Hand-over note after the visit to a builder of robot cells.

They load machined castings into lathes and need an air-driven parallel gripper with a long stroke, so that one gripper covers their whole family of parts. We expect to sell about 500 a year. It is a premium product: reliability comes before price, but price still counts.

What they need:
- 40 mm of travel at each jaw. Both jaws move equally, so that the part is centred.
- Outside grip of 770 N at each jaw at 6 bar, with fingers gripping on the gripper's centre line, up to 25 mm beyond our jaws. Parts weigh up to 6.3 kg; count on friction of 0.1 and a safety of 2.
- If the air fails, at least 300 N of grip, summed over both jaws, must remain.
- The robot sometimes arrives off centre, so one finger may take the whole closing force.
- 1,100 N along the fingers when a part is pressed into the chuck.
- Closing at 160 mm/s, repeatable within 0.05 mm, a grip every ten seconds over two shifts.
- Air supply of 5 to 6.5 bar, switched by their own valve. Chips and dripping coolant: IP41.
- At most 175 mm along the stroke, 135 mm across and 130 mm high, and at most 5.5 kg.

What it must fit:
- Robot plates with two 12 mm centring sleeves 56 mm apart, with M8 screws through them. Some plates are tapped M6 instead. Some cells mount the gripper by its back, on the same sleeves.
- Air by G1/8 fittings, or through the plate by M5 holes 39 mm either side of centre, one of them 8 mm off the centre line.
- Fingers with two M8 screws 25 mm apart and 12 mm sleeves.
- Their own 8 mm inductive switches, for open and closed.

We have CNC machining, grinding and assembly in house. Suppliers cover castings, extrusions, sheet metal, plastics, gears, springs, heat treatment, coatings and catalogue parts.

## Design

**What the grip really costs**

A 6.3 kg part at friction 0.1 and safety 2 needs 6.3 × 9.81 × 2 / 0.1 = 1,240 N, summed over both jaws. The 770 N a jaw asked for gives 1,540 N.

The hard part is the lever. The fingers grip far below any guide and off its centre line, so the guide jams a little and friction eats force. Guide length therefore decides the layout. The other severe case is one finger touching first: both drives then push through one jaw.

**Two tracks side by side**

With both jaws in one line, 175 mm less two 11 mm end walls leaves 76 mm a jaw. After 40 mm of stroke the slide is only 36 mm long. At friction 0.1 it would pass on about 610 N.

I put the jaws on parallel tracks 55 mm apart, so that they pass each other. Each slide can then be 96 mm long in a 137 mm housing: 96 + 40 = 136 mm. The price is a 27.5 mm sideways offset from each track to the grip.

**A cylinder for each jaw**

One cylinder for both jaws would need a 59 mm bore. That adds 17 mm of height, which makes 131 mm, and sends one jaw's force through the gearing at every grip. Two 42 mm cylinders, one above each track, drive their jaws directly.

For loss of air, a check valve could trap pressure, but a leaking seal would then release the part. Springs in the pistons do not leak. Two nested springs of opposite hand give 258 N closed and 381 N open.

At 6 bar a piston gives 1,385 mm² × 0.6 = 831 N. With springs, less 25 N of seal drag, that is 1,064 N. The driver also tilts the piston: 1,064 × 17 / 83 presses about 218 N on each of its two guides, which at friction 0.05 costs some 20 N. The grip acts 75.5 mm from the slide's middle and the driver 18 mm on the other side. With the sideways offset the moments add up to about 100 N m. Contacts 80 mm apart carry 1,250 N each, and friction takes about 250 N. Some 790 N remain. A 40 mm bore would leave about 735 N, which is too little.

Opening works against the springs. At 5 bar, 692 − 381 − 25 = 286 N are left at the end of the stroke.

**Pistons whose seals never cross a hole**

Each piston is 103 mm long, with a seal and a PTFE guide band at each end. Its waist carries no pressure, so the driver can leave through a slot in the cylinder wall. At the stroke's end the seal groove stays about 0.8 mm short of the slot's bevelled edge. One seal sits on a screwed-in head that enters from the far end, so assembly does not drag a seal over the slot either.

The pistons stop metal to metal on the end plates. Bumpers would spoil repeatability. A 1.6 mm throttle at each chamber limits the blow: choked exhaust at about 200 m/s × 2.0 mm² × 0.8 / 1,385 mm² gives 0.23 m/s.

**From piston to finger**

A hardened 42CrMo4 driver is screwed through the base jaw and reaches into a socket in the piston. At 6.5 bar, nearly open, a piston pushes 900 + 381 = 1,280 N. With one finger touching, the driver carries 2,560 N. At 13.4 mm from the base jaw that bends its 10 mm shank to 350 MPa, which hardened 42CrMo4, yielding near 900 MPa, bears. A ground bore takes the bending, and the thread only holds the driver in.

The base jaw is a case-hardened T-slide with 0.04 mm of play in the hard-anodised slot. A separate intermediate jaw carries the finger interface. Its upright is 19.5 mm thick, and the uprights stand 13 mm apart closed and 93 mm open.

**Keeping the jaws equal**

A rack on each piston meshes with one pinion between them: module 1.25, 16 teeth, 10 mm pitch radius. It turns 40/10 = 4 rad, or 229 degrees. With one finger touching, a tooth carries 1,280 N, the torque is 12.8 N m, and both racks push the pinion the same way, so its pin takes 2,560 N. Held at both ends over 20.4 mm, the 8 mm pin bends to about 230 MPa. A drawn-cup needle bearing runs on it.

**Closing the slots against chips**

A bellows would have to fold into the 2.5 mm between jaw and end plate at full opening. Instead, a 0.1 mm stainless strip covers each track and passes through the jaw in a shallow bow. Bent to a 40 mm radius it sees about 240 MPa. Acetal wipers lay it back into its groove.

**Air inside, no hoses**

Drilled galleries lead from the side ports, or from the M5 holes in the mounting face, through the end plates to the chambers. All four inlets are delivered plugged, and the user opens one pair. There are no cables inside. Two clamps in a slot hold the user's switches, which see two bolt heads on the front jaw.

**How 500 a year are made**

- Housing and end plates are milled from 7075, and pistons and their heads turned from it. All are hard-anodised, and the cylinders are then honed. In steel the housing alone would weigh about 5 kg.
- The gallery crossings lie too deep for a tool, so the housing is deburred thermally by a supplier.
- Racks, pinion, drivers and slides are cut soft, hardened and ground where they run or fit.
- Wipers and switch clamps are moulded; strip pads and slot nuts are laser-cut.
- Bearing, pin, seals, guide bands, circlip and screws are bought.

**Assembly and service**

1. Plug the drillings and press in the pinion pin.
2. Push in the pistons with their racks. Hold each by a setting pin against the slot's end, then add pinion, cap and circlip.
3. Slide in the base jaws, then fit drivers and piston heads.
4. Push the strips straight through and screw on the intermediate jaws.
5. Insert the springs and close the end plates.
6. Clamp one end of each strip, iron it flat with a stroke of the jaw, and clamp the other.

A shoulder screw cages each spring pair 2.5 mm longer than it sits, so an end plate can come off without springs flying out.

**Check against the brief**

- Stroke 40 mm a jaw: met. Moving equally: only within the backlash, 0.12 mm in each mesh.
- 770 N a jaw at 6 bar: not shown yet, about 790 N by calculation. The margin is thin and rests on friction of 0.1; at 0.11 it is all but gone. To be tested; if it falls short, the slides need a low-friction coating.
- 6.3 kg: met by calculation. Even at 5 bar about 690 N a jaw remain, 1,380 N against 1,240 N.
- Grip without air: met by calculation, about 173 N a jaw or 346 N in all against 300 N, at the closed end where the springs are weakest. At friction 0.1 that carries only 3.5 kg, with no safety left, so parts above 346 × 0.1 / (9.81 × 2) = 1.76 kg need fingers that hold by shape. An inside grip is not held at all, as the springs only close the jaws. The manual must give the 1.76 kg limit and forbid gripping from inside. Whether such fingers suit the buyer's heavier parts is still to be asked.
- One finger taking all: driver and pin hold by calculation; teeth, guide and jaw screws are to be worked out, then tested.
- 1,100 N along the fingers: to be tested. All on one jaw, 27.5 mm off its track, it puts 1,100 / 2 + 1,100 × 27.5 / 21 = 1,990 N on one side of the slide, under 4 MPa on average.
- 160 mm/s, 0.05 mm and IP41: to be tested. The backlash lets a gripped part's centre shift by 0.12 mm. If the buyer wants 0.05 mm there and not just at the stops, the racks must mesh closer.
- Duty: to be tested. The spring wire works up to 890 MPa and lasts only if shot-peened.
- 5 to 6.5 bar: met by calculation, with 286 N left to open at 5 bar.
- Size: met, 159 of 175 mm long, 121 of 135 mm across the switch clamps and 114 of 130 mm high.
- Mass: the parts as drawn add up to about 5 kg, within 5.5 kg; to be weighed.
- Robot, finger and switch interfaces: met, with sleeves 56 mm and 25 mm apart. Air: places met, sealing open. Fittings must seal in the thread, as the top chamfer leaves the upper port no full face for a ring. Air through the M5 holes needs an O-ring at each, seated in the robot's plate. If the buyer can't accept both, the port must move down and the housing take the rings.
- Price: not costed. Thermal deburring and peening are outside work and add to it.

Other weak spots are the 1.5 mm wall between mounting counterbore and cylinder, and the driver's fit, which must stay within 0.02 mm of play.

design.py (build123d, millimetres) builds the pieces and their assembly, and ends with product, the parts list, where each made piece names the folder of its shop programs. Its other words: bodies: what moves as one, the first standing still; joins: how the copies of a body hold; joints: a tree, each at 0 in the pose drawn; flexible: thin and springy; stops: copies that meet at the end of a range; couples: gears, screws, belts and cables; springs: their two ends; order: each copy with the way it comes from, and how far; show: about six seconds of the product at work; stands: false if it is held, hung or bolted down; mounted: what a wall, door or bench holds; bends: pressed aside as the other moves; part_of: the larger machine; in_place: wound, tied or threaded where it sits; carries: the load of its use; yearly: how many are made in a year; spec: the ratings, loads, sizes and flows of such a product; drives: what moves each axis; tools: tool points with their payload; tolerances: datums, sizes and fits that matter, by piece. Part 1 of 2:

FILE: design.py
"""Pneumatic long-stroke parallel gripper: 40 mm a jaw, closed by air and springs."""
from collections import namedtuple
from math import acos, atan2, cos, hypot, pi, radians, sin, sqrt, tan

from build123d import *


# X is the stroke and Y runs across the tracks. Heights count from the housing's jaw-side face.
# Pieces that come in pairs are drawn for the front track; the end plate is the right one.

Thread = namedtuple("Thread", "d pitch core length depth")  # length: to the tap's tip; core and depth: the tap drill's
Coil = namedtuple("Coil", "wire outer coils free hand")
DRILL_POINT = 118
CARBIDE_POINT = 140
FLAT_POINT = 180
LEAD_IN = 0.3
HARD_COAT = 0.03  # hard anodising: half grows outward, so a bore or slot closes by this much

# Body
STROKE = 40
LENGTH, WIDTH, HEIGHT = 137, 110, 81
END, SIDE = LENGTH / 2, WIDTH / 2
TRACK_Y = 27.5
TRACKS = (-TRACK_Y, TRACK_Y)
TOP_CHAMFER, LOW_CHAMFER, LOW_STEP = 3, 3.2, 0.8
RUNOUT_X, RUNOUT_R, LAND_CHAMFER = 8.5, 4.5, 0.5  # the top chamfers run out beside the middle plugs
LABEL_L, LABEL_W, LABEL_T, LABEL_Z = 37, 11.4, 0.2, 52.5
LABEL_GAP, LABEL_RECESS = 0.2, 0.3

# Cylinders
BORE_D, BORE_Z = 42, 52.5  # H8 once anodised and honed
BORE_LEAD, BORE_LEAD_ANGLE = 0.8, 30
END_RING, GALLERY_RING = (46, 1.5), (5, 1.5)  # ISO 3601 O-rings
END_GROOVE_OD, END_GROOVE_W, RING_DEPTH = 48.6, 2, 1.15  # a little under the ring, which so stays put
GALLERY_SEAT_D = 7.8  # likewise

# T-slot guides and the drivers' slots
NECK_W, TEE_W, TEE_LOW, TEE_HIGH = 16, 28, 13, 22  # as milled
GUIDE_PLAY, NECK_PLAY, GUIDE_LEAD = 0.04, 0.4, 0.6  # play in the anodised slot
DRIVER_SLOT_W, DRIVER_SLOT_TOP, TIP_SLOT_W = 11, 30, 8.6
TIP_SLOT_TOP = BORE_Z - BORE_D / 2 + 1
SLOT_BEVEL_Z, SLOT_BEVEL = BORE_Z - BORE_D / 2 - 0.2, 0.9  # breaks the slot's edge in the bore

# Mounting: 12 H7 seats for centring sleeves; M8 from above or behind, or M6 through bolts from below
MOUNT_X = 28
MOUNTS = [(-MOUNT_X, 0), (MOUNT_X, 0)]
SLEEVE_D, SLEEVE_DEPTH = 12, 3
MOUNT_THREAD = Thread(8, 1.25, 6.8, 19, 36)
MOUNT_BORE_D, MOUNT_BORE_DEPTH = 12, 46
BACK_MOUNT_Z, BACK_THREAD = 28, MOUNT_THREAD._replace(length=16, depth=19.5)
BACK_MOUNTS = [(x, SIDE, BACK_MOUNT_Z) for x, _ in MOUNTS]

# Air: the upper port and galleries open the jaws, the lower ones close them.
# Their crossings lie too deep for a tool: the housing is deburred thermally and washed before it is anodised.
PORT_X, OPEN_PORT_Z, CLOSE_Z = 37, 73, 29.5
PORT_THREAD = Thread(9.728, 0.907, 8.8, 10, 11.5)  # G1/8, ISO 228, for studs to ISO 1179
PORTS = [(PORT_X, -SIDE, OPEN_PORT_Z), (PORT_X, -SIDE, CLOSE_Z)]
PLUG_HEAD_D, PLUG_HEAD_H, PLUG_L, PLUG_KEY = 12.5, 2.2, 6, 5
GALLERY_D, OPEN_Y, OPEN_Z, CLOSE_Y = 5, 8, 74, 45.5
FEED_X, CROSS_Z = 39, 77
TIE_X, TIE_Z = 38.5, 28  # from the lower port, under the cylinders
GALLERIES = [  # end, y, z, length
    (1, -OPEN_Y, OPEN_Z, END), (-1, OPEN_Y, OPEN_Z, END),
    (1, -CLOSE_Y, CLOSE_Z, END), (-1, -CLOSE_Y, CLOSE_Z, END), (1, CLOSE_Y, CLOSE_Z, END - TIE_X + 2)]
LINK_D, LINK_Z = 2.7, 76  # from the upper port, over the cylinder
CROSS_THREAD = Thread(5, 0.8, 4.2, 7, SIDE + 0.5)
JUNCTION_THREAD = CROSS_THREAD._replace(depth=SIDE - CLOSE_Y + 2)
CROSS_DRILLINGS = [  # x, side, z, thread
    (0, -1, CROSS_Z, CROSS_THREAD), (0, 1, CROSS_Z, CROSS_THREAD),
    (0, -1, CLOSE_Z, JUNCTION_THREAD), (TIE_X, 1, TIE_Z, CROSS_THREAD)]
FEEDS = [  # hose-free M5 ports in the mounting face: opening, closing
    (-FEED_X, OPEN_Y, CROSS_THREAD._replace(length=8, depth=9.5)),
    (FEED_X, 0, CROSS_THREAD._replace(depth=HEIGHT - TIE_Z + 1))]
PLUG_SUNK, SMALL_PLUG_L = 0.5, 4

# Sensor slot, clamps and targets
SLOT_Z, SLOT_W, SLOT_END, ENTRY_START = 14.2, 5, 42, 19
UNDERCUT_W, SLOT_LIP, SLOT_DEPTH = 6.5, 1.5, 5
NUT_L, NUT_W, NUT_T, NUT_R = 19, 6.2, 2.5, 2  # goes in at the slot's wide end
NUT_THREAD = Thread(2.5, 0.45, 2.05, NUT_T, NUT_T)
CLAMP_XS = (-46, 12)
CLAMP_L, CLAMP_W, CLAMP_H, CLAMP_CROWN, CLAMP_DRAFT = 19.5, 10, 10, 0.8, 1
SENSOR_D, SENSOR_H, CLAMP_SLIT = 8, 5.3, 1  # for an M8 or 8 mm proximity switch, IEC 60947-5-2
CLAMP_PITCH = 12.6
CLAMP_SCREWS = (-CLAMP_PITCH / 2, CLAMP_PITCH / 2)
SMALL_CLEAR_D, SMALL_SINK_D = 2.9, 5.6  # for ISO 10642 M2.5
TARGET_XS, TARGET_Z, TARGET_OUT = (-24, -6), -10.2, 12
TARGET_THREAD = Thread(4, 0.7, 3.3, 9, 11.5)

# End plates
PLATE_T, PLATE_DROP, PLATE_EDGE, PLATE_INNER_EDGE = 11, 3.8, 1, 1.5
SCREW_Y, SCREW_LOW, SCREW_MID, SCREW_HIGH = 49, 6.5, 38, 74
PLATE_SCREWS = [(s * y, z) for s, z in ((1, SCREW_LOW), (-1, SCREW_HIGH)) for y in (-SCREW_Y, 0, SCREW_Y)] + [(0, SCREW_MID)]
PLATE_CLEAR_D, PLATE_HEAD_D, PLATE_HEAD_DEPTH = 5.5, 9.5, 5.2
PLATE_THREAD = Thread(5, 0.8, 4.2, 12, 14.5)
PLATE_DOWELS = [(-48.5, 21.5), (48.5, 21.5)]
PLATE_DOWEL_D, PLATE_DOWEL_L, PLATE_DOWEL_IN, PLATE_DOWEL_ROOM = 4, 10, 6, 5
SLIP, TIGHT = 0.06, 0.02  # stock over- and undersize reamers, for pairs of m6 dowels
REAM_STOCK, REAM_ROOM = 0.2, 1  # the drill before a reamer is so much smaller, and deeper
CHAMBER_D, CHAMBER_DEPTH = 42.6, 3  # its floor is the piston's stop
CARTRIDGE_DEPTH = 8  # the spring cartridge's seat, from the inner face
# Each chamber breathes through a throttle: the jaws close in 0.22 s, open in 0.36 s and meet their stops at 0.2 m/s
THROTTLE_D, THROTTLE_DEPTH, SLANT_D, SLANT = 1.6, 6, 3, 20
INLETS = [(-OPEN_Y, OPEN_Z), (CLOSE_Y, CLOSE_Z)]
EDGE_THREAD = CROSS_THREAD._replace(depth=SIDE - TRACK_Y + 2)
GREASE_Z = 14.5
GREASE_THREAD = Thread(4, 0.7, 3.3, 6, PLATE_T)
SET_X, SET_PITCH = 5.2, 10
SET_YS = [y + s * SET_PITCH / 2 for y in TRACKS for s in (-1, 1)]
SET_THREAD = Thread(4, 0.7, 3.3, 4.5, 6)  # 2.3 bear in the proud edge, at a quarter of their strength under 1.2 N m
SET_L = 4

# Cover strips
STRIP_W, STRIP_T, STRIP_GROOVE_W, STRIP_GROOVE = 20, 0.1, 20.4, 0.3
STRIP_FACE = STRIP_GROOVE - STRIP_T
STRIP_POCKET_W, STRIP_POCKET_H, STRIP_POCKET_DEPTH, STRIP_TUCK = 23, 2.5, 7.4, 7.1
PAD_L, PAD_T, PAD_R, PAD_LEAD, PAD_LEAD_ANGLE = 7, 1, 0.5, 0.6, 20  # the set screws press the strip against it
STRIP_POCKET_Z = STRIP_GROOVE + PAD_T - STRIP_POCKET_H / 2
BOW, BOW_FLAT, BOW_R, BOW_ANGLE = 4.2, 32, 40, 18  # the strip's elastic bow through the jaw, 240 MPa
BOW_SLOPE = (BOW - 2 * BOW_R * (1 - cos(radians(BOW_ANGLE)))) / sin(radians(BOW_ANGLE))
BOW_RUN = 2 * BOW_R * sin(radians(BOW_ANGLE)) + BOW_SLOPE * cos(radians(BOW_ANGLE))

# Intermediate jaws, about the middle of their seat
CLOSED_X = 18
JAW_L, JAW_W, JAW_CORNER, UPRIGHT_T, ROOT_R = 88, 40, 5, 19.5, 1.5
JAW_TOP, SEAT_Z, FOOT_Z, TIP_Z = -0.4, -7, -19, -33
GRIP_X = UPRIGHT_T - JAW_L / 2
SEAT_L, SEAT_PLAY, JAW_PITCH = 38, 0.1, 28
JAW_SCREWS = [(a * JAW_PITCH / 2, b * JAW_PITCH / 2) for a, b in ((-1, -1), (1, -1), (1, 1), (-1, 1))]
JAW_DOWELS = [(0, -JAW_PITCH / 2), (0, JAW_PITCH / 2)]
JAW_CLEAR_D, JAW_HEAD_D, JAW_HEAD_DEPTH = 6.6, 10.5, 6.1
JAW_DOWEL_D, JAW_DOWEL_L = 3, 14  # they locate, the screws carry; 2.2 of wall is left where the strip's edge passes
DOWEL_MOUTH_D, DOWEL_MOUTH_DEPTH = 5, 4  # the dowel holes open out toward the foot's face
JAW_THREAD = Thread(6, 1, 5, JAW_TOP - SEAT_Z, JAW_TOP - SEAT_Z)
CHANNEL_W, CHANNEL_Z, BRIDGE_Z = 20.6, -5, -3.8  # the strip's way through the two jaws
CHANNEL_MOUTH = 16  # leaves half a diameter of wall beside the M6 threads
FUNNEL_R, FUNNEL_ANGLE = 1.6, 30  # leads the strip into each end of the channel
FUNNEL_Z, FUNNEL_Y = (BRIDGE_Z + CHANNEL_Z) / 2, (CHANNEL_W - BRIDGE_Z + CHANNEL_Z) / 2
FUNNEL_DEPTH = FUNNEL_R / tan(radians(FUNNEL_ANGLE))
FINGER_PITCH, FINGER_Z = 25, -25.8
FINGER_HOLES = [(-FINGER_PITCH / 2, FINGER_Z), (FINGER_PITCH / 2, FINGER_Z)]
FINGER_THREAD = Thread(8, 1.25, 6.8, UPRIGHT_T, UPRIGHT_T)
WIPER_T, WIPER_LOW, WIPER_R, WIPER_GAP = 3, -14.5, 3, 0.3
WIPER_PLAY = 0.15  # the lip keeps the strip in its groove without clamping it
WIPER_TOP = STRIP_FACE - WIPER_PLAY
WIPER_NOTCH_Z, WIPER_NOTCH = -2, 0.8
WIPER_SCREWS = [(-5, -10), (5, -10)]
WIPER_THREAD = Thread(2.5, 0.45, 2.05, 6, 7.5)
WIPER_GATE_D, WIPER_GATE_Z = 1.6, CHANNEL_Z + 1.8  # on its back, where the gate's stub stands free in the strip's channel

# Base jaws and drivers; the slide is centred on its driver
BASE_L, NECK_LOW, SLIDE_EDGE = 96, 0.6, 0.4
SLIDE_W = TEE_W - HARD_COAT - GUIDE_PLAY
SLIDE_LOW, SLIDE_HIGH = TEE_LOW + (HARD_COAT + GUIDE_PLAY) / 2, TEE_HIGH - (HARD_COAT + GUIDE_PLAY) / 2
DRIVER_X = STROKE / 2 - CLOSED_X
DRIVER_HEAD_D, DRIVER_HEAD_H, DRIVER_SEAT_D, DRIVER_SEAT_Z = 14, 1.5, 14.2, -2
KEY, KEY_DEPTH, KEY_PILOT_D, KEY_PILOT_DEPTH = 5, 4, 5.1, 5.5  # hexagon sockets of driver and piston head
DRIVER_THREAD = Thread(12, 1, 11, 15, 17)
DRIVER_RELIEF_D, RELIEF_W, DRIVER_RUNOUT = 10, 2, 4  # the tap goes four pitches past the driver's thread
DRIVER_THREAD_START, DRIVER_THREAD_END = DRIVER_SEAT_Z + RELIEF_W, DRIVER_SEAT_Z + DRIVER_THREAD.length - DRIVER_RUNOUT
DRIVER_D, DRIVER_TIP_D, DRIVER_TOP, DRIVER_PLAY = 10, 8, 38.9, 0.03
SHANK_PLAY = 0.01  # a locating fit, H6/g5: the ground bore takes the driver's bending, and its soft thread only holds it in
SHANK_D, TIP_D = DRIVER_D - SHANK_PLAY, DRIVER_TIP_D - DRIVER_PLAY
BLEND_R, BLEND_TOP = 5, 31  # the shank runs into the tip by this radius, just under the piston
BLEND_LOW = BLEND_TOP - sqrt(BLEND_R ** 2 - (BLEND_R - (SHANK_D - TIP_D) / 2) ** 2)

# Pistons, about their middle; the nose and the head's boss meet the end plates, the seals' lips stay clear
PISTON_L = LENGTH - STROKE + 2 * CHAMBER_DEPTH
PISTON_D, RIM_X, NOSE_D, BOSS_D = 41.6, 49, 34, 22
POCKET_D, POCKET_FLOOR, SOCKET_FLOOR = 24, 33, 13.3
SEAL_X, SEAL_GROOVE_W, SEAL_GROOVE_D = 46.55, 2.5, 35  # for a 42 x 35 pneumatic piston seal; 1 short of the driver's slot at a stroke's end
BAND_X, BAND_W, BAND_T, BAND_GROOVE_W, BAND_SPLIT, BAND_PLAY = 41.7, 4, 1.5, 4.2, 1.5, 0.07  # play after anodising
BAND_GROOVE_D = BORE_D - BAND_PLAY - 2 * BAND_T - HARD_COAT
HEAD_X = SEAL_X - SEAL_GROOVE_W / 2  # the head goes in from the far end, so that no seal passes an opening of the bore
HEAD_PILOT_D, HEAD_PILOT_L, HEAD_PILOT_ROOM, HEAD_PLAY = 16, 2, 2.3, 0.03
STUD_L, STUD_RELIEF_D, STUD_RELIEF_W = 7.5, 8.8, 1.2  # air and stop press the head onto its seat, so the stud is short
HEAD_THREAD = Thread(10, 0.75, 9.25, 9.8, 11)

# Spring cartridges, from their seat in the end plate: two nested springs of opposite hand give 258 N closed and 381 N open.
# Their shot-peened wire works up to 890 MPa, over a range of 290. A shoulder screw cages them 2.5 longer than they sit.
OUTER_SPRING, INNER_SPRING = Coil(2.6, 23.2, 26, 210, "right"), Coil(1.9, 17.2, 36, 215, "left")
CARTRIDGE_L = CARTRIDGE_DEPTH + END + STROKE / 2 + POCKET_FLOOR
FLANGE_D, FLANGE_T, STEM_D, STEM_NOSE, STEM_ROOT = 23.6, 1, 12.6, 0.8, 0.4
SPRING_FITTED = CARTRIDGE_L - 2 * FLANGE_T
CAGE_D, CAGE_L, CAGE_HEAD_D, CAGE_HEAD_H, CAGE_PLAY = 5, 50, 9, 4, 2.5  # shoulder screw after ISO 7379
CAGE_THREAD = Thread(4, 0.7, 3.3, 8, 8)
SPRING_SEAT_L, GUIDE_BORE_D, GUIDE_EYE_D, GUIDE_EYE_L = 10, 9.5, 5.5, 5
GUIDE_BORE_DEPTH = CARTRIDGE_L - SPRING_SEAT_L - CAGE_L + CAGE_PLAY
GUIDE_L = GUIDE_BORE_DEPTH + GUIDE_EYE_L

# Racks and pinion
MODULE, TEETH, SHIFT, PRESSURE_ANGLE, BACKLASH = 1.25, 16, 0.3, 20, 0.12  # bears 0.16 off the centre distance
PITCH_R, TOOTH_PITCH = MODULE * TEETH / 2, pi * MODULE
TIP_R, ROOT_CIRCLE_R = PITCH_R + MODULE * (1 + SHIFT), PITCH_R - MODULE * (1.25 - SHIFT)
RACK_FROM, RACK_TO, RACK_W, RACK_T, RACK_PLAY = -35, 38.5, 12, 5, 0.04 + HARD_COAT
TOE_TO, TAIL_FROM, TAIL_T = -32, 32.5, 2.1  # the toe lies under a lip of the piston, the tail is screwed
LIP_L, LIP_GAP = 2.5, 2.2
RACK_LINE = TRACK_Y - PITCH_R - SHIFT * MODULE
RACK_BACK = RACK_LINE + MODULE - RACK_T
RACK_GAPS = [k * TOOTH_PITCH - STROKE / 2 for k in range(-2, 13)]
RACK_ROOT = RACK_LINE - 1.25 * MODULE
GAP_NARROW, GAP_WIDE = (TOOTH_PITCH / 4 + rise * MODULE * tan(radians(PRESSURE_ANGLE)) for rise in (-1.25, 1))  # half a gap's width
RACK_SCREWS = [(35.7, -3), (35.7, 3)]
RACK_THREAD = Thread(2.5, 0.45, 2.05, 5, 6.5)
RACK_LEAD, PINION_LEAD = 0.45, 0.8  # chamfers on the tooth ends that slide into mesh
PINION_W, PINION_FLOAT, HUB_D, HUB_L = 13, 0.2, 17, 7  # a gripper holds it by the hub
HUB_BORE_D, HUB_FUNNEL = 10, 1.5  # the funnel takes in the grease
NEEDLE_OD, NEEDLE_W, NEEDLE_SEAT_D = 12, 12, 11.98  # HK 0812, DIN 618, in an N6 bore and on an h6 pin
NEEDLE_Z = (PINION_W - NEEDLE_W) / 2  # the shoulder that it stands on
PIN_D, PIN_L, PIN_EDGE, PIN_IN, PIN_TIGHT, PIN_PLAY = 8, 40, 0.5, 10, 0.03, 0.03
PINION_Z = BORE_Z - PINION_W / 2
WELL_D, WELL_TOP, MOUTH_D, MOUTH_TOP = 24, PINION_Z + PINION_W + PINION_FLOAT, 25, 5.5
CLIP_GROOVE_D, CLIP_GROOVE_W, CLIP_Z, CLIP_T = 26.2, 1.3, 1.8, 1.2  # DIN 472 for a 25 bore
CAP_LOW, CAP_TOP = CLIP_Z + CLIP_T, PINION_Z - HUB_L - PINION_FLOAT
CAP_PLAY, CAP_RIM_D = 0.04 + 2 * HARD_COAT, 24.8
PIN_Z = WELL_TOP + PIN_IN - PIN_L
CAP_BORE_DEPTH = CAP_TOP - PIN_Z  # the ends of its two bores shut the pin in
CAP_RIM_TOP = MOUTH_TOP - 0.15  # end play that lets the circlip seat
# Grease goes in between the jaws, past the pin, into the hub, and through the needles to the teeth
CAP_THREAD = GREASE_THREAD._replace(length=7, depth=20)  # it also takes a puller
GREASE_WAY_D, GREASE_WAY_X, GREASE_WAY_Z = 2.5, 6.3, 22

UP, DOWN, FRONT, RIGHT = (0, 0, 1), (0, 0, -1), (0, -1, 0), (1, 0, 0)
ON_BASE = (Align.CENTER, Align.CENTER, Align.MIN)
HANGING = (Align.CENTER, Align.CENTER, Align.MAX)


def point_length(d, angle):
    """Length of a drill's cone."""
    return d / 2 * tan(radians(90 - angle / 2))


def holes(mouths, along, *steps, point=FLAT_POINT, lead=0.0):
    """Cuts a stepped hole at each mouth. A step is (diameter, depth from the mouth)."""
    first = steps[0][0] / 2
    outline, start = [(0, 0)] + [(first + lead, 0)] * bool(lead), lead
    for d, depth in steps:
        outline += [(d / 2, start), (d / 2, depth)]
        start = depth
    outline.append((0, start + point_length(steps[-1][0], point)))
    with BuildPart(mode=Mode.PRIVATE) as tool:
        with BuildSketch(Plane.XZ):
            Polygon(*outline, align=None)
        revolve(axis=Axis.Z)
    with Locations(*[Plane(mouth, z_dir=along).location for mouth in mouths]):
        add(tool.part, mode=Mode.SUBTRACT)


def tapped(mouths, along, thread, point=DRILL_POINT, lead=0.0):
    holes(mouths, along, (thread.d, thread.length), (thread.core, thread.depth), point=point, lead=lead)


def reamed(mouths, along, d, depth):
    holes(mouths, along, (d, depth), (round(d) - REAM_STOCK, depth + REAM_ROOM), point=CARBIDE_POINT, lead=LEAD_IN)


def key_socket(face):
    """A broached hexagon socket, with chip room under it."""
    holes([face.origin], -face.z_dir, (KEY_PILOT_D, KEY_PILOT_DEPTH), point=CARBIDE_POINT)
    extrude(face * hexagon(KEY, 0), amount=-KEY_DEPTH, mode=Mode.SUBTRACT)


def body_outline(drop):
    """Section (y, z) of the housing, or of an end plate that stands proud of it by drop."""
    half = [(SIDE - LOW_CHAMFER - drop, -drop), (SIDE, LOW_CHAMFER), (SIDE, HEIGHT - TOP_CHAMFER), (SIDE - TOP_CHAMFER, HEIGHT)]
    return half + [(-y, z) for y, z in reversed(half)]


def slide_outline():
    """Section (y, z) of a base jaw's slide."""
    neck = (NECK_W - NECK_PLAY) / 2
    half = [(neck, NECK_LOW), (neck, SLIDE_LOW), (SLIDE_W / 2, SLIDE_LOW), (SLIDE_W / 2, SLIDE_HIGH)]
    return half + [(-y, z) for y, z in reversed(half)]


def jaw_outline():
    half = [(-JAW_L / 2, -JAW_W / 2), (JAW_L / 2 - JAW_CORNER, -JAW_W / 2), (JAW_L / 2, JAW_CORNER - JAW_W / 2)]
    return half + [(x, -y) for x, y in reversed(half)]


def port_links():
    """Drillings from the floors of the side ports: (mouth, diameter, depth)."""
    floor = PORT_THREAD.depth - SIDE
    return [((PORT_X, floor, LINK_Z), LINK_D, -floor - OPEN_Y), ((TIE_X, floor, TIE_Z), CROSS_THREAD.core, 1 - floor)]


def slant_links():
    """Drillings from the rim of each chamber in an end plate to its inlet: (mouth, direction, depth)."""
    links = []
    for bore_y, y, z in ((-TRACK_Y, -OPEN_Y, OPEN_Z), (TRACK_Y, TRACK_Y, CLOSE_Z)):
        turn, lean = atan2(z - BORE_Z, y - bore_y), radians(SLANT)
        along = Vector(sin(lean), cos(lean) * cos(turn), cos(lean) * sin(turn))
        rim = Vector(CHAMBER_DEPTH, bore_y + CHAMBER_D / 2 * cos(turn), BORE_Z + CHAMBER_D / 2 * sin(turn))
        run_in, run_on = 1.5 * SLANT_D, THROTTLE_D / 2
        links.append((rim - along * run_in, along, run_in + run_on + (hypot(y - bore_y, z - BORE_Z) - CHAMBER_D / 2) / cos(lean)))
    return links


def grease_ways():
    """Drillings that take grease round the pin's end in the pinion cap: (mouth, direction, depth)."""
    rim = (WELL_D - CAP_PLAY) / 2
    return [((rim, 0, GREASE_WAY_Z), (-1, 0, 0), rim), ((GREASE_WAY_X, 0, CAP_TOP), DOWN, CAP_TOP - GREASE_WAY_Z + 1)]


def make_housing():
    with BuildPart() as housing:
        with BuildSketch(Plane.YZ):
            Polygon(*body_outline(0), align=None)
        extrude(amount=END, both=True)
        chamfer(housing.edges().filter_by(Axis.X, reverse=True), LEAD_IN)

        # T-slots, grooves for the strips, and the step at the foot of each lower chamfer
        with BuildSketch(Plane.YZ):
            with Locations(*[(y, 0) for y in TRACKS]):
                Rectangle(STRIP_GROOVE_W, 2 * STRIP_GROOVE)
                Rectangle(NECK_W, 2 * TEE_HIGH)
            with Locations(*[(y, (TEE_LOW + TEE_HIGH) / 2) for y in TRACKS]):
                Rectangle(TEE_W, TEE_HIGH - TEE_LOW)
            with Locations((-SIDE, 0), (SIDE, 0)):
                Rectangle(2 * LOW_CHAMFER, 2 * LOW_STEP)
        extrude(amount=END, both=True, mode=Mode.SUBTRACT)
        for end in (-1, 1):
            with BuildSketch(Plane.YZ.offset(end * END)):
                with Locations(*[(y, (TEE_LOW + TEE_HIGH) / 2) for y in TRACKS]):
                    Rectangle(TEE_W + 2 * GUIDE_LEAD, TEE_HIGH - TEE_LOW + 2 * GUIDE_LEAD)
            extrude(amount=2 * GUIDE_LEAD, dir=(-end, 0, 0), taper=45, mode=Mode.SUBTRACT)

        # Lands for the middle plugs, where the top chamfers run out
        with BuildSketch(Plane.YZ) as land:
            with Locations((0, HEIGHT)):
                Rectangle(WIDTH, TOP_CHAMFER, align=(Align.CENTER, Align.MAX))
            chamfer(land.vertices().group_by(Axis.Y)[-1], LAND_CHAMFER)
        extrude(amount=RUNOUT_X, both=True)
        with Locations((0, 0, HEIGHT)), GridLocations(2 * RUNOUT_X, WIDTH + 2 * (RUNOUT_R - TOP_CHAMFER), 2, 2):
            Cone(0, RUNOUT_R, RUNOUT_R, align=HANGING, mode=Mode.SUBTRACT)

        # Cylinders, with lead-ins for the seals and a ring groove in each end face
        radius, flare = (BORE_D + HARD_COAT) / 2, BORE_LEAD * tan(radians(BORE_LEAD_ANGLE))
        for y in TRACKS:
            with BuildSketch(Plane((0, y, BORE_Z))):
                Polygon((-END, 0), (END, 0), (END, radius + flare), (END - BORE_LEAD, radius),
                        (BORE_LEAD - END, radius), (-END, radius + flare), align=None)
                with Locations(*[(x, (END_GROOVE_OD - END_GROOVE_W) / 2) for x in (-END, END)]):
                    Rectangle(2 * RING_DEPTH, END_GROOVE_W)
            revolve(axis=Axis((0, y, BORE_Z), (1, 0, 0)), mode=Mode.SUBTRACT)

        # Slots for the drivers; they end short of the seals' travel, and are bevelled where the guide bands pass
        for width, top in ((DRIVER_SLOT_W, DRIVER_SLOT_TOP), (TIP_SLOT_W, TIP_SLOT_TOP)):
            with BuildSketch():
                with Locations(*[(0, y) for y in TRACKS]):
                    SlotCenterToCenter(STROKE, width)
            extrude(amount=top, mode=Mode.SUBTRACT)
        with BuildSketch(Plane.XY.offset(SLOT_BEVEL_Z + SLOT_BEVEL)):
            with Locations(*[(0, y) for y in TRACKS]):
                SlotCenterToCenter(STROKE, TIP_SLOT_W + 2 * SLOT_BEVEL)
        extrude(amount=2 * SLOT_BEVEL, dir=DOWN, taper=45, mode=Mode.SUBTRACT)

        # Well for the pinion, with the pin's seat and the circlip's groove
        holes([(0, 0, 0)], UP, (MOUTH_D, MOUTH_TOP), (WELL_D, WELL_TOP), lead=LEAD_IN)
        reamed([(0, 0, WELL_TOP)], UP, PIN_D - PIN_TIGHT, PIN_IN)
        with Locations((0, 0, CLIP_Z)):
            Cylinder(CLIP_GROOVE_D / 2, CLIP_GROOVE_W, align=ON_BASE, mode=Mode.SUBTRACT)

        # Mounting holes
        holes([(x, y, HEIGHT) for x, y in MOUNTS], DOWN, (SLEEVE_D, SLEEVE_DEPTH),
              (MOUNT_THREAD.d, MOUNT_THREAD.length), (MOUNT_THREAD.core, MOUNT_THREAD.depth), lead=LEAD_IN)
        holes([(x, y, 0) for x, y in MOUNTS], UP, (MOUNT_BORE_D, MOUNT_BORE_DEPTH), lead=LEAD_IN)
        holes(BACK_MOUNTS, FRONT, (SLEEVE_D, SLEEVE_DEPTH), (BACK_THREAD.d, BACK_THREAD.length),
              (BACK_THREAD.core, BACK_THREAD.depth), point=CARBIDE_POINT, lead=LEAD_IN)

        # Screws and dowels of the end plates
        for end in (-1, 1):
            tapped([(end * END, y, z) for y, z in PLATE_SCREWS], (-end, 0, 0), PLATE_THREAD, CARBIDE_POINT)
            reamed([(end * END, y, z) for y, z in PLATE_DOWELS], (-end, 0, 0), PLATE_DOWEL_D - TIGHT, PLATE_DOWEL_IN)

        # Air ways
        for end, y, z, length in GALLERIES:
            holes([(end * END, y, z)], (-end, 0, 0), (GALLERY_SEAT_D, RING_DEPTH), (GALLERY_D, length), point=DRILL_POINT)
        tapped(PORTS, (0, 1, 0), PORT_THREAD, FLAT_POINT, LEAD_IN)
        for mouth, d, depth in port_links():
            holes([mouth], (0, 1, 0), (d, depth), point=DRILL_POINT)
        for x, side, z, thread in CROSS_DRILLINGS:
            tapped([(x, side * SIDE, z)], (0, -side, 0), thread, lead=LEAD_IN)
        for x, y, thread in FEEDS:
            tapped([(x, y, HEIGHT)], DOWN, thread, lead=LEAD_IN)

        # Sensor slot: open at the left end, and as wide as its undercut at the right
        front = Plane.XZ.offset(SIDE)
        with BuildSketch(front):
            with Locations(((ENTRY_START + SLOT_END) / 2, SLOT_Z)):
                SlotOverall(SLOT_END - ENTRY_START, UNDERCUT_W)
                Rectangle(LENGTH, SLOT_W, align=(Align.MAX, Align.CENTER))
        extrude(amount=-SLOT_LIP, mode=Mode.SUBTRACT)
        with BuildSketch(front.offset(-SLOT_LIP)):
            with Locations((SLOT_END - END, SLOT_Z)):
                SlotOverall(LENGTH, UNDERCUT_W)
        extrude(amount=SLOT_LIP - SLOT_DEPTH, mode=Mode.SUBTRACT)
        for start, end, width in ((-LENGTH, SLOT_END - UNDERCUT_W / 2, SLOT_W), (ENTRY_START, SLOT_END, UNDERCUT_W)):
            with BuildSketch(front):
                with Locations(((start + end) / 2, SLOT_Z)):
                    SlotOverall(end - start + 2 * LEAD_IN, width + 2 * LEAD_IN)
            extrude(amount=2 * LEAD_IN, dir=(0, 1, 0), taper=45, mode=Mode.SUBTRACT)

        # Recess for the label
        with BuildSketch(front):
            with Locations((0, LABEL_Z)):
                SlotOverall(LABEL_L + 2 * LABEL_GAP, LABEL_W + 2 * LABEL_GAP)
        extrude(amount=-LABEL_RECESS, mode=Mode.SUBTRACT)
    return housing.part


def make_end_plate():
    outward, inward = (1, 0, 0), (-1, 0, 0)
    with BuildPart() as plate:
        with BuildSketch(Plane.YZ):
            Polygon(*body_outline(PLATE_DROP), align=None)
        extrude(amount=PLATE_T)
        chamfer(plate.faces().sort_by(Axis.X)[-1].edges(), PLATE_EDGE)
        chamfer(plate.faces().sort_by(Axis.X)[0].edges(), LEAD_IN)
        with BuildSketch(Plane.XZ):
            with Locations((0, -PLATE_DROP)):
                RegularPolygon(PLATE_INNER_EDGE, 4)
        extrude(amount=SIDE, both=True, mode=Mode.SUBTRACT)

        # Screws, dowels and the guides' grease holes
        holes([(PLATE_T, y, z) for y, z in PLATE_SCREWS], inward, (PLATE_HEAD_D, PLATE_HEAD_DEPTH), (PLATE_CLEAR_D, PLATE_T), lead=LEAD_IN)
        reamed([(0, y, z) for y, z in PLATE_DOWELS], outward, PLATE_DOWEL_D + SLIP, PLATE_DOWEL_ROOM)
        tapped([(PLATE_T, y, GREASE_Z) for y in TRACKS], inward, GREASE_THREAD)

        # Chambers, the spring cartridge's seat and the air ways
        holes([(0, y, BORE_Z) for y in TRACKS], outward, (CHAMBER_D, CHAMBER_DEPTH))
        holes([(CHAMBER_DEPTH, TRACK_Y, BORE_Z)], outward, (POCKET_D, CARTRIDGE_DEPTH - CHAMBER_DEPTH), lead=2 * LEAD_IN)
        holes([(0, y, z) for y, z in INLETS], outward, (THROTTLE_D, THROTTLE_DEPTH), point=CARBIDE_POINT)
        tapped([(PLATE_T / 2, SIDE, CLOSE_Z)], (0, -1, 0), EDGE_THREAD, lead=LEAD_IN)
        for mouth, along, depth in slant_links():
            holes([mouth], along, (SLANT_D, depth), point=DRILL_POINT)

        # Pockets for the strips' ends and pads, and their set screws
        with BuildSketch(Plane.YZ):
            with Locations(*[(y, STRIP_POCKET_Z) for y in TRACKS]):
                SlotOverall(STRIP_POCKET_W, STRIP_POCKET_H)
        extrude(amount=STRIP_POCKET_DEPTH, mode=Mode.SUBTRACT)
        tapped([(SET_X, y, -PLATE_DROP) for y in SET_YS], UP, SET_THREAD, lead=LEAD_IN)
    return plate.part


def make_piston():
    face, rim, nose, root = -PISTON_L / 2, PISTON_D / 2, NOSE_D / 2, SEAL_GROOVE_D / 2
    with BuildPart() as piston:
        with BuildSketch():
            Polygon((face, 0), (HEAD_X, 0), (HEAD_X, rim - LEAD_IN), (HEAD_X - LEAD_IN, rim), (LEAD_IN - RIM_X, rim), (-RIM_X, rim - LEAD_IN),
                    (-RIM_X, nose), (face + LEAD_IN, nose), (face, nose - LEAD_IN), align=None)
            with Locations((-SEAL_X, root)):
                Rectangle(SEAL_GROOVE_W, rim, align=(Align.CENTER, Align.MIN), mode=Mode.SUBTRACT)
            with Locations(*[(x, BAND_GROOVE_D / 2) for x in (-BAND_X, BAND_X)]):
                Rectangle(BAND_GROOVE_W, rim, align=(Align.CENTER, Align.MIN), mode=Mode.SUBTRACT)
        revolve(axis=Axis.X)

        # Spring pocket, and the driver's socket, which stops short of it
        holes([(face, 0, 0)], RIGHT, (POCKET_D, POCKET_FLOOR - face), lead=2 * LEAD_IN)
        holes([(0, 0, -rim)], UP, (DRIVER_TIP_D + HARD_COAT, rim - SOCKET_FLOOR), lead=2 * LEAD_IN)

        # Recess and blind thread for the head
        holes([(HEAD_X, 0, 0)], (-1, 0, 0), (HEAD_PILOT_D, HEAD_PILOT_ROOM), (HEAD_THREAD.d, HEAD_THREAD.length),
              (HEAD_THREAD.core, HEAD_THREAD.depth), lead=LEAD_IN)

        # Seat whose two shoulders key the rack, with a lip over its toe
        with BuildSketch():
            Polygon((RACK_FROM, RACK_BACK), (RACK_TO, RACK_BACK), (RACK_TO, PISTON_D), (RACK_FROM + LIP_L, PISTON_D),
                    (RACK_FROM + LIP_L, RACK_BACK + LIP_GAP), (RACK_FROM, RACK_BACK + LIP_GAP), align=None)
        extrude(amount=rim, both=True, mode=Mode.SUBTRACT)
        tapped([(x, RACK_BACK, z) for x, z in RACK_SCREWS], (0, -1, 0), RACK_THREAD, CARBIDE_POINT)
    return piston.part


def make_piston_head():
    face, step, tip, lip = PISTON_L / 2, HEAD_X - HEAD_PILOT_L, HEAD_X - STUD_L, HEAD_X + SEAL_GROOVE_W
    rim, boss, root = PISTON_D / 2, BOSS_D / 2, SEAL_GROOVE_D / 2
    pilot, stud, start = (HEAD_PILOT_D - HEAD_PLAY) / 2, HEAD_THREAD.d / 2, (HEAD_THREAD.d - STUD_RELIEF_D) / 2
    with BuildPart() as head:
        with BuildSketch():
            Polygon((tip, 0), (face, 0), (face, boss - LEAD_IN), (face - LEAD_IN, boss), (RIM_X, boss), (RIM_X, rim - LEAD_IN),
                    (RIM_X - LEAD_IN, rim), (lip, rim), (lip, root), (HEAD_X + LEAD_IN, root), (HEAD_X, root - LEAD_IN), (HEAD_X, pilot),
                    (step + LEAD_IN, pilot), (step, pilot - LEAD_IN), (step, stud), (tip + start, stud), (tip, stud - start), align=None)
            with Locations((step, STUD_RELIEF_D / 2)):
                Rectangle(STUD_RELIEF_W, rim, align=(Align.MAX, Align.MIN), mode=Mode.SUBTRACT)
        revolve(axis=Axis.X)
        key_socket(Plane.YZ.offset(face))
    return head.part


def make_rack():
    left, right, tail, top = RACK_FROM + RACK_PLAY / 2, RACK_TO - RACK_PLAY / 2, RACK_BACK + TAIL_T, RACK_BACK + RACK_T
    with BuildPart() as rack:
        with BuildSketch():
            Polygon((left, RACK_BACK), (right, RACK_BACK), (right, tail), (TAIL_FROM, tail), (TAIL_FROM, top),
                    (TOE_TO, top), (TOE_TO, tail), (left, tail), align=None)
            with Locations(*[(x, 0) for x in RACK_GAPS]):
                Polygon((-GAP_NARROW, RACK_ROOT), (GAP_NARROW, RACK_ROOT), (GAP_WIDE, top), (-GAP_WIDE, top), align=None, mode=Mode.SUBTRACT)
        extrude(amount=RACK_W / 2, both=True)
        entry = rack.faces().sort_by(Axis.Z)[0].edges().filter_by_position(Axis.Y, RACK_ROOT - 0.01, top + 0.01)
        chamfer(entry.filter_by_position(Axis.X, TOE_TO + 0.01, TAIL_FROM - 0.01), RACK_LEAD)
        holes([(x, RACK_BACK, z) for x, z in RACK_SCREWS], (0, 1, 0), (SMALL_CLEAR_D, RACK_T))
    return rack.part


def make_pinion():
    alpha = radians(PRESSURE_ANGLE)
    base_r = PITCH_R * cos(alpha)
    at_base = (TOOTH_PITCH / 2 + 2 * SHIFT * MODULE * tan(alpha) - BACKLASH) / (2 * PITCH_R) + tan(alpha) - alpha
    radii = [base_r + (TIP_R - base_r) * (k / 5) ** 2 for k in range(6)]

    def flank(tooth, side, r):
        roll = acos(min(base_r / r, 1))
        angle = 2 * pi * tooth / TEETH + side * (at_base - tan(roll) + roll)
        return r * cos(angle), r * sin(angle)

    with BuildPart() as pinion:
        with BuildSketch():
            with BuildLine():
                for tooth in range(TEETH):
                    for side in (-1, 1):
                        Line(flank(tooth, side, ROOT_CIRCLE_R), flank(tooth, side, base_r))
                        Spline(*[flank(tooth, side, r) for r in radii])
                    RadiusArc(flank(tooth, -1, TIP_R), flank(tooth, 1, TIP_R), -TIP_R)
                    RadiusArc(flank(tooth, 1, ROOT_CIRCLE_R), flank(tooth + 1, -1, ROOT_CIRCLE_R), -ROOT_CIRCLE_R)
            make_face()
        extrude(amount=PINION_W, dir=UP)
        with BuildSketch(Plane.XZ):
            with Locations((TIP_R + PINION_LEAD, PINION_W)):
                RegularPolygon(2 * PINION_LEAD, 4)
        revolve(axis=Axis.Z, mode=Mode.SUBTRACT)
        Cylinder(HUB_D / 2, HUB_L, align=HANGING)
        chamfer(pinion.faces().sort_by(Axis.Z)[0].edges(), LEAD_IN)
        holes([(0, 0, -HUB_L)], UP, (HUB_BORE_D, HUB_L + PINION_W), lead=HUB_FUNNEL)
        holes([(0, 0, PINION_W)], DOWN, (NEEDLE_SEAT_D, PINION_W - NEEDLE_Z), lead=LEAD_IN)
    return pinion.part


def make_pinion_cap():
    body, rim, lead = (WELL_D - CAP_PLAY) / 2, CAP_RIM_D / 2, 3 * LEAD_IN
    with BuildPart() as cap:
        with BuildSketch(Plane.XZ):
            Polygon((0, CAP_LOW), (rim, CAP_LOW), (rim, CAP_RIM_TOP), (body, CAP_RIM_TOP), (body, CAP_TOP - lead),
                    (body - lead, CAP_TOP), (0, CAP_TOP), align=None)
        revolve(axis=Axis.Z)
        reamed([(0, 0, CAP_TOP)], DOWN, PIN_D + PIN_PLAY, CAP_BORE_DEPTH)
        tapped([(0, 0, CAP_LOW)], UP, CAP_THREAD, CARBIDE_POINT)
        for mouth, along, depth in grease_ways():
            holes([mouth], along, (GREASE_WAY_D, depth), point=DRILL_POINT)
    return cap.part


def make_base_jaw():
    with BuildPart() as jaw:
        # T-section slide, with lead-ins round both ends and its long edges clear of the slot's corners
        with BuildSketch(Plane.YZ.offset(DRIVER_X)):
            Polygon(*slide_outline(), align=None)
        extrude(amount=BASE_L / 2, both=True)
        chamfer(jaw.edges().filter_by(Axis.X, reverse=True), GUIDE_LEAD)
        with BuildSketch(Plane.YZ):
            with Locations((0, (SLIDE_LOW + SLIDE_HIGH) / 2)), GridLocations(SLIDE_W, SLIDE_HIGH - SLIDE_LOW, 2, 2):
                RegularPolygon(SLIDE_EDGE, 4)
        extrude(amount=BASE_L, both=True, mode=Mode.SUBTRACT)

        # Seat outside the housing, with a T-shaped channel for the strip
        with Locations((0, 0, JAW_TOP)):
            Box(SEAT_L - SEAT_PLAY, NECK_W - NECK_PLAY, TEE_LOW, align=ON_BASE)
            Box(SEAT_L - SEAT_PLAY, JAW_W, JAW_TOP - SEAT_Z, align=HANGING)
        chamfer(jaw.edges().filter_by(Axis.Y).group_by(Axis.Z)[0], 2 * LEAD_IN)
        with Locations((0, 0, BRIDGE_Z)):
            Box(BASE_L, CHANNEL_MOUTH, BRIDGE_Z - SEAT_Z, align=HANGING, mode=Mode.SUBTRACT)
            Box(BASE_L, CHANNEL_W, BRIDGE_Z - CHANNEL_Z, align=HANGING, mode=Mode.SUBTRACT)
        for end in (-1, 1):
            with BuildSketch(Plane.YZ.offset(end * (SEAT_L - SEAT_PLAY) / 2)):
                with Locations((0, FUNNEL_Z)):
                    SlotCenterToCenter(2 * FUNNEL_Y, 2 * FUNNEL_R)
            extrude(amount=0.8 * FUNNEL_DEPTH, dir=(-end, 0, 0), taper=FUNNEL_ANGLE, mode=Mode.SUBTRACT)
        holes([(x, y, SEAT_Z) for x, y in JAW_SCREWS], UP, (JAW_THREAD.d, JAW_THREAD.length))
        holes([(x, y, SEAT_Z) for x, y in JAW_DOWELS], UP, (JAW_DOWEL_D - TIGHT, JAW_TOP - SEAT_Z), lead=LEAD_IN)

        # The driver's seat, thread and ground bore
        holes([(DRIVER_X, 0, BRIDGE_Z)], UP, (DRIVER_SEAT_D, DRIVER_SEAT_Z - BRIDGE_Z))
        holes([(DRIVER_X, 0, DRIVER_SEAT_Z)], UP, (DRIVER_THREAD.d, DRIVER_THREAD.length),
              (DRIVER_THREAD.core, DRIVER_THREAD.depth), (DRIVER_D, TEE_HIGH - DRIVER_SEAT_Z))
    return jaw.part


def make_driver():
    head, thread, low = DRIVER_HEAD_D / 2, DRIVER_THREAD.d / 2, DRIVER_SEAT_Z - DRIVER_HEAD_H
    shank, tip = SHANK_D / 2, TIP_D / 2
    with BuildPart() as driver:
        with BuildSketch(Plane.XZ):
            with BuildLine():
                Polyline((tip, BLEND_TOP), (tip, DRIVER_TOP - LEAD_IN), (tip - LEAD_IN, DRIVER_TOP), (0, DRIVER_TOP), (0, low), (head, low),
                         (head, DRIVER_SEAT_Z), (thread, DRIVER_SEAT_Z), (thread, DRIVER_THREAD_END - (thread - shank)),
                         (shank, DRIVER_THREAD_END), (shank, BLEND_LOW))
                RadiusArc((shank, BLEND_LOW), (tip, BLEND_TOP), BLEND_R)
            make_face()
            with Locations(((DRIVER_RELIEF_D + RELIEF_W) / 2, DRIVER_SEAT_Z + RELIEF_W / 2)):
                Circle(RELIEF_W / 2, mode=Mode.SUBTRACT)
        revolve(axis=Axis.Z)
        key_socket(Plane((0, 0, low), x_dir=RIGHT, z_dir=DOWN))
    return driver.part

def make_intermediate_jaw():
    with BuildPart() as jaw:
        with BuildSketch(Plane.XY.offset(TIP_Z)):
            Polygon(*jaw_outline(), align=None)
        extrude(amount=JAW_TOP - TIP_Z)

        # The step that leaves foot and upright
        with BuildSketch(Plane.XZ):
            with Locations((GRIP_X, FOOT_Z)):
                RectangleRounded(JAW_L, JAW_W, ROOT_R, align=(Align.MIN, Align.MAX))
        extrude(amount=JAW_W, both=True, mode=Mode.SUBTRACT)
        chamfer(jaw.faces().sort_by(Axis.Z)[0].edges(), LEAD_IN)

        # Seat for the base jaw, and the strip's channel
        with Locations((0, 0, SEAT_Z)):
            Box(SEAT_L, JAW_W, -SEAT_Z, align=ON_BASE, mode=Mode.SUBTRACT)
        with Locations((0, 0, CHANNEL_Z)):
            Box(JAW_L, CHANNEL_W, -CHANNEL_Z, align=ON_BASE, mode=Mode.SUBTRACT)
        holes([(x, y, FOOT_Z) for x, y in JAW_SCREWS], UP, (JAW_HEAD_D, JAW_HEAD_DEPTH), (JAW_CLEAR_D, SEAT_Z - FOOT_Z), lead=LEAD_IN)
        holes([(x, y, SEAT_Z) for x, y in JAW_DOWELS], DOWN, (JAW_DOWEL_D + SLIP, SEAT_Z - FOOT_Z), lead=LEAD_IN)
        holes([(x, y, FOOT_Z) for x, y in JAW_DOWELS], UP, (DOWEL_MOUTH_D, DOWEL_MOUTH_DEPTH), lead=LEAD_IN)

        # A wiper's pocket in each end
        for end in (-1, 1):
            floor = end * (JAW_L / 2 - WIPER_T)
            with BuildSketch(Plane.YZ.offset(floor)):
                RectangleRounded(CHANNEL_W, 2 * (WIPER_GAP - WIPER_LOW), WIPER_R + WIPER_GAP)
            extrude(amount=end * WIPER_T, mode=Mode.SUBTRACT)
            tapped([(floor, y, z) for y, z in WIPER_SCREWS], (-end, 0, 0), WIPER_THREAD, CARBIDE_POINT)

        # Finger threads, with 12 H7 seats for centring sleeves
        holes([(-JAW_L / 2, y, z) for y, z in FINGER_HOLES], (1, 0, 0), (SLEEVE_D, SLEEVE_DEPTH),
              (FINGER_THREAD.d, FINGER_THREAD.length), lead=LEAD_IN)

        # Threads for the sensors' targets
        tapped([(x, -JAW_W / 2, TARGET_Z) for x in TARGET_XS], (0, 1, 0), TARGET_THREAD)
    return jaw.part


def make_wiper():
    with BuildPart() as wiper:
        with BuildSketch(Plane.YZ) as face:
            with Locations((0, WIPER_TOP)):
                Rectangle(STRIP_W, WIPER_TOP - WIPER_LOW, align=(Align.CENTER, Align.MAX))
            fillet(face.vertices().group_by(Axis.Y)[0], WIPER_R)
        extrude(amount=-WIPER_T)
        # The notch sets off the lip that lays the strip into its groove
        with BuildSketch(Plane.XZ):
            with Locations((0, WIPER_NOTCH_Z)):
                RegularPolygon(WIPER_NOTCH, 4)
        extrude(amount=STRIP_W, both=True, mode=Mode.SUBTRACT)
        with Locations(Plane.YZ), Locations(*WIPER_SCREWS):
            CounterSinkHole(SMALL_CLEAR_D / 2, SMALL_SINK_D / 2, counter_sink_angle=90)
    return wiper.part


def make_cover_strip():
    level, reach = STRIP_GROOVE - STRIP_T / 2, END + STRIP_TUCK
    crest = BOW_FLAT / 2 + BOW_R * tan(radians(BOW_ANGLE / 2))
    foot = crest + BOW / tan(radians(BOW_ANGLE))
    with BuildPart() as strip:
        with BuildLine(Plane.XZ) as path:
            FilletPolyline((-reach, level), (CLOSED_X - foot, level), (CLOSED_X - crest, level - BOW),
                           (CLOSED_X + crest, level - BOW), (CLOSED_X + foot, level), (reach, level), radius=BOW_R)
        with BuildSketch(Plane.YZ.offset(-reach)):
            with Locations((0, level)):
                Rectangle(STRIP_W, STRIP_T)
        sweep(path=path.line)
    return strip.part


def make_strip_pad():
    with BuildPart() as pad:
        with BuildSketch():
            RectangleRounded(PAD_L, STRIP_W, PAD_R)
        extrude(amount=PAD_T)
        # The bevel leads the strip's end under the pad
        with BuildSketch(Plane.XZ):
            Polygon((-PAD_L / 2, 0), (PAD_LEAD / tan(radians(PAD_LEAD_ANGLE)) - PAD_L / 2, 0), (-PAD_L / 2, PAD_LEAD), align=None)
        extrude(amount=STRIP_W, both=True, mode=Mode.SUBTRACT)
    return pad.part


def flanged_stem(length):
    """What the springs stand on and round, at each end of a cartridge."""
    flange, stem = FLANGE_D / 2, STEM_D / 2
    with BuildPart(mode=Mode.PRIVATE) as blank:
        with BuildSketch(Plane.XZ) as section:
            Polygon((0, 0), (flange - LEAD_IN, 0), (flange, LEAD_IN), (flange, FLANGE_T), (stem, FLANGE_T),
                    (stem, length - 2 * STEM_NOSE), (stem - STEM_NOSE, length), (0, length), align=None)
            fillet(section.vertices().sort_by_distance((stem, FLANGE_T, 0))[0], STEM_ROOT)
        revolve(axis=Axis.Z)
    return blank.part


def make_spring_guide():
    with BuildPart() as guide:
        add(flanged_stem(GUIDE_L))
        holes([(0, 0, 0)], UP, (GUIDE_BORE_D, GUIDE_BORE_DEPTH), (GUIDE_EYE_D, GUIDE_L), lead=LEAD_IN)
    return guide.part


def make_spring_seat():
    with BuildPart() as seat:
        add(flanged_stem(SPRING_SEAT_L))
        Hole(CAGE_THREAD.d / 2)
    return seat.part


def clamp_slit():
    """Section of the clamp's slit, drafted along the bore."""
    with BuildSketch(Plane.YZ, mode=Mode.PRIVATE) as slit:
        with Locations((0, SENSOR_H)):
            Trapezoid(CLAMP_SLIT + CLAMP_W * tan(radians(CLAMP_DRAFT)), CLAMP_W + 1, 90 - CLAMP_DRAFT, rotation=90)
    return slit.sketch


def make_sensor_clamp():
    with BuildPart() as clamp:
        # Drafted both ways from the parting line, which runs through the bore
        for amount in (CLAMP_H + CLAMP_CROWN - SENSOR_H + 1, -SENSOR_H):
            with BuildSketch(Plane.XY.offset(SENSOR_H)):
                Rectangle(CLAMP_L, CLAMP_W)
            extrude(amount=amount, taper=CLAMP_DRAFT)
        with BuildSketch(Plane.XZ):
            with BuildLine():
                crown = ThreePointArc((-CLAMP_L / 2, CLAMP_H), (0, CLAMP_H + CLAMP_CROWN), (CLAMP_L / 2, CLAMP_H))
                Polyline(crown @ 1, (CLAMP_L / 2, 2 * CLAMP_H), (-CLAMP_L / 2, 2 * CLAMP_H), crown @ 0)
            make_face()
            with Locations((0, SENSOR_H)):
                Circle(SENSOR_D / 2)
        extrude(amount=CLAMP_W, both=True, mode=Mode.SUBTRACT)
        # One screw locks the clamp in its slot; the other crosses the slit and grips the switch
        extrude(clamp_slit(), amount=CLAMP_L, mode=Mode.SUBTRACT)
        with Locations(*[(x, 0, CLAMP_H) for x in CLAMP_SCREWS]):
            CounterSinkHole(SMALL_CLEAR_D / 2, SMALL_SINK_D / 2, counter_sink_angle=90)
    return clamp.part


def make_slot_nut():
    with BuildPart() as nut:
        with BuildSketch():
            RectangleRounded(NUT_L, NUT_W, NUT_R)
            with Locations(*[(x, 0) for x in CLAMP_SCREWS]):
                Circle(NUT_THREAD.d / 2, mode=Mode.SUBTRACT)
        extrude(amount=NUT_T)
    return nut.part


def make_label():
    with BuildPart() as label:
        with BuildSketch():
            SlotOverall(LABEL_L, LABEL_W)
        extrude(amount=LABEL_T)
    return label.part


def make_tube(bore, outside, length):
    with BuildPart() as tube:
        with BuildSketch():
            Circle(outside / 2)
            Circle(bore / 2, mode=Mode.SUBTRACT)
        extrude(amount=length)
    return tube.part


def make_spring():
    return make_tube(OUTER_SPRING.outer - 2 * OUTER_SPRING.wire, OUTER_SPRING.outer, SPRING_FITTED)


def make_inner_spring():
    return make_tube(INNER_SPRING.outer - 2 * INNER_SPRING.wire, INNER_SPRING.outer, SPRING_FITTED)


# Bought parts

def hexagon(across_flats, z):
    with BuildSketch(Plane.XY.offset(z), mode=Mode.PRIVATE) as sketch:
        RegularPolygon(across_flats / 2, 6, major_radius=False)
    return sketch.sketch


def make_shank(d, length):
    with BuildPart(mode=Mode.PRIVATE) as shank:
        Cylinder(d / 2, length, align=HANGING)
        chamfer(shank.edges().sort_by(Axis.Z)[0], d / 10)
    return shank.part


def make_cap_screw(d, length, head_d, head_h, key):
    with BuildPart() as screw:
        Cylinder(head_d / 2, head_h, align=ON_BASE)
        chamfer(screw.edges().sort_by(Axis.Z)[-1], head_h / 10)
        add(make_shank(d, length))
        extrude(hexagon(key, head_h), amount=-0.7 * key, mode=Mode.SUBTRACT)
    return screw.part


def make_countersunk_screw(d, length, key):
    with BuildPart() as screw:
        Cone(d / 2, SMALL_SINK_D / 2, (SMALL_SINK_D - d) / 2, align=HANGING)
        add(make_shank(d, length))
        extrude(hexagon(key, 0), amount=-0.7 * key, mode=Mode.SUBTRACT)
    return screw.part


def make_set_screw(d, length):
    with BuildPart() as screw:
        add(make_shank(d, length))
        extrude(hexagon(d / 2, 0), amount=-0.4 * length, mode=Mode.SUBTRACT)
    return screw.part


def make_six_lobe_plug(d, length):
    lobes_d, flute_r = 0.56 * d, 0.1 * d
    with BuildPart() as plug:
        add(make_shank(d, length))
        with BuildSketch():
            Circle(lobes_d / 2)
            with PolarLocations(0.36 * lobes_d + flute_r, 6):
                Circle(flute_r, mode=Mode.SUBTRACT)
        extrude(amount=-0.4 * length, mode=Mode.SUBTRACT)
    return plug.part


def make_shoulder_screw():
    with BuildPart() as screw:
        add(make_cap_screw(CAGE_THREAD.d, CAGE_L + CAGE_THREAD.length, CAGE_HEAD_D, CAGE_HEAD_H, 3))
        Cylinder(CAGE_D / 2, CAGE_L, align=HANGING)
    return screw.part


def make_hexagon_head(across_flats, height):
    flat, corner = across_flats / 2, 0.6 * across_flats
    bevel = (corner - flat) * tan(radians(30))
    with BuildPart(mode=Mode.PRIVATE) as head:
        with BuildSketch(Plane.XZ):
            Polygon((0, 0), (flat - 0.1, 0), (corner, bevel), (corner, height - bevel), (flat - 0.1, height), (0, height), align=None)
        revolve(axis=Axis.Z)
        extrude(hexagon(across_flats, 0), amount=height, mode=Mode.INTERSECT)
    return head.part


def make_hexagon_bolt(d, length, across_flats, head_h):
    with BuildPart() as bolt:
        add(make_hexagon_head(across_flats, head_h))
        add(make_shank(d, length))
    return bolt.part


def make_nut(d, across_flats, height):
    with BuildPart() as nut:
        add(make_hexagon_head(across_flats, height))
        Hole(d / 2)
    return nut.part


def make_dowel(d, length, edge=None):
    with BuildPart() as dowel:
        Cylinder(d / 2, length, align=ON_BASE)
        chamfer(dowel.edges().filter_by(GeomType.CIRCLE), edge or d / 10)
    return dowel.part


def make_o_ring(bore, cord):
    with BuildPart() as ring:
        Torus((bore + cord) / 2, cord / 2)
    return ring.part


def make_piston_seal():
    bore, outside, width, notch = 34.4, 42.4, 2.1, 0.45
    with BuildPart() as seal:
        with BuildSketch(Plane.XZ):
            with Locations(((bore + outside) / 4, 0)):
                SlotOverall((outside - bore) / 2, width)
                with Locations((-notch, -width / 2), (notch, width / 2)):
                    Circle(notch, mode=Mode.SUBTRACT)
        revolve(axis=Axis.Z)
    return seal.part


def make_guide_band():
    with BuildPart() as band:
        with BuildSketch(Plane.YZ):
            Circle(BAND_GROOVE_D / 2 + BAND_T)
            Circle(BAND_GROOVE_D / 2, mode=Mode.SUBTRACT)
            Rectangle(BORE_D, BAND_SPLIT, align=(Align.MAX, Align.CENTER), mode=Mode.SUBTRACT)
        extrude(amount=BAND_W / 2, both=True)
    return band.part


def make_circlip():
    inner_r, shift, lug_r, lug_x, lug_y, eye_d = 10.9, 0.5, 1.9, 5, 9.2, 2
    with BuildPart() as clip:
        with BuildSketch():
            Circle(CLIP_GROOVE_D / 2)
            with Locations((0, shift)):
                Circle(inner_r, mode=Mode.SUBTRACT)
            Rectangle(2 * lug_x, CLIP_GROOVE_D, align=(Align.CENTER, Align.MIN), mode=Mode.SUBTRACT)
            with Locations((-lug_x, lug_y), (lug_x, lug_y)):
                Circle(lug_r)
                Circle(eye_d / 2, mode=Mode.SUBTRACT)
        extrude(amount=CLIP_T)
    return clip.part


FACE_Z = -TIP_Z  # the housing's jaw-side face above the jaws' tips


def facing(at, way):
    """The place of a part whose own Z points that way."""
    return Plane(at, x_dir=(0, 1, 0) if way[0] else (1, 0, 0), z_dir=way).location


if __name__ == "__main__":
    body = Location((0, 0, FACE_Z))
    halves = [body, body * Rot(0, 0, 180)]
    plates = [half * Pos(END, 0, 0) for half in halves]
    pistons = [half * Pos(STROKE / 2, -TRACK_Y, BORE_Z) for half in halves]
    jaws = [half * Pos(CLOSED_X, -TRACK_Y, 0) for half in halves]
    wipers = [jaw * Rot(0, 0, turn) * Pos(JAW_L / 2, 0, 0) for jaw in jaws for turn in (0, 180)]
    cartridges = [plate * facing((CARTRIDGE_DEPTH, TRACK_Y, BORE_Z), (-1, 0, 0)) for plate in reversed(plates)]
    clamps = [body * facing((x, -SIDE, SLOT_Z), FRONT) for x in CLAMP_XS]
    targets = [jaws[0] * facing((x, -JAW_W / 2, TARGET_Z), FRONT) for x in TARGET_XS]

    end_plate, piston, piston_head, rack, driver = make_end_plate(), make_piston(), make_piston_head(), make_rack(), make_driver()
    base_jaw, intermediate_jaw, wiper = make_base_jaw(), make_intermediate_jaw(), make_wiper()
    cover_strip, strip_pad, spring, inner_spring = make_cover_strip(), make_strip_pad(), make_spring(), make_inner_spring()
    spring_guide, spring_seat, cage_screw = make_spring_guide(), make_spring_seat(), make_shoulder_screw()
    sensor_clamp, slot_nut, guide_band, piston_seal = make_sensor_clamp(), make_slot_nut(), make_guide_band(), make_piston_seal()
    end_ring, gallery_ring = make_o_ring(*END_RING), make_o_ring(*GALLERY_RING)
    plate_screw, jaw_screw = make_cap_screw(5, 16, 8.5, 5, 4), make_cap_screw(6, 12, 10, 6, 5)
    rack_screw = make_cap_screw(2.5, 6, 4.5, 2.5, 2)
    port_plug = make_cap_screw(PORT_THREAD.d, PLUG_L, PLUG_HEAD_D, PLUG_HEAD_H, PLUG_KEY)
    wiper_screw, clamp_screw = make_countersunk_screw(2.5, 8, 1.5), make_countersunk_screw(2.5, 14, 1.5)
    set_screw, channel_plug = make_set_screw(4, SET_L), make_six_lobe_plug(5, SMALL_PLUG_L)
    target_bolt, target_nut = make_hexagon_bolt(4, 18, 7, 2.8), make_nut(4, 7, 2)
    plate_dowel, jaw_dowel = make_dowel(PLATE_DOWEL_D, PLATE_DOWEL_L), make_dowel(JAW_DOWEL_D, JAW_DOWEL_L)

    assembly = Compound(children=[
        body * make_housing(),  # Housing-1
        *[place * end_plate for place in plates],  # End plate
        *[place * facing((PLATE_T - PLATE_HEAD_DEPTH, y, z), RIGHT) * plate_screw for place in plates for y, z in PLATE_SCREWS],  # Plate screw
        *[place * facing((-PLATE_DOWEL_IN, y, z), RIGHT) * plate_dowel for place in plates for y, z in PLATE_DOWELS],  # Plate dowel
        *[place * facing((-RING_DEPTH / 2, y, BORE_Z), RIGHT) * end_ring for place in plates for y in TRACKS],  # Cylinder O-ring
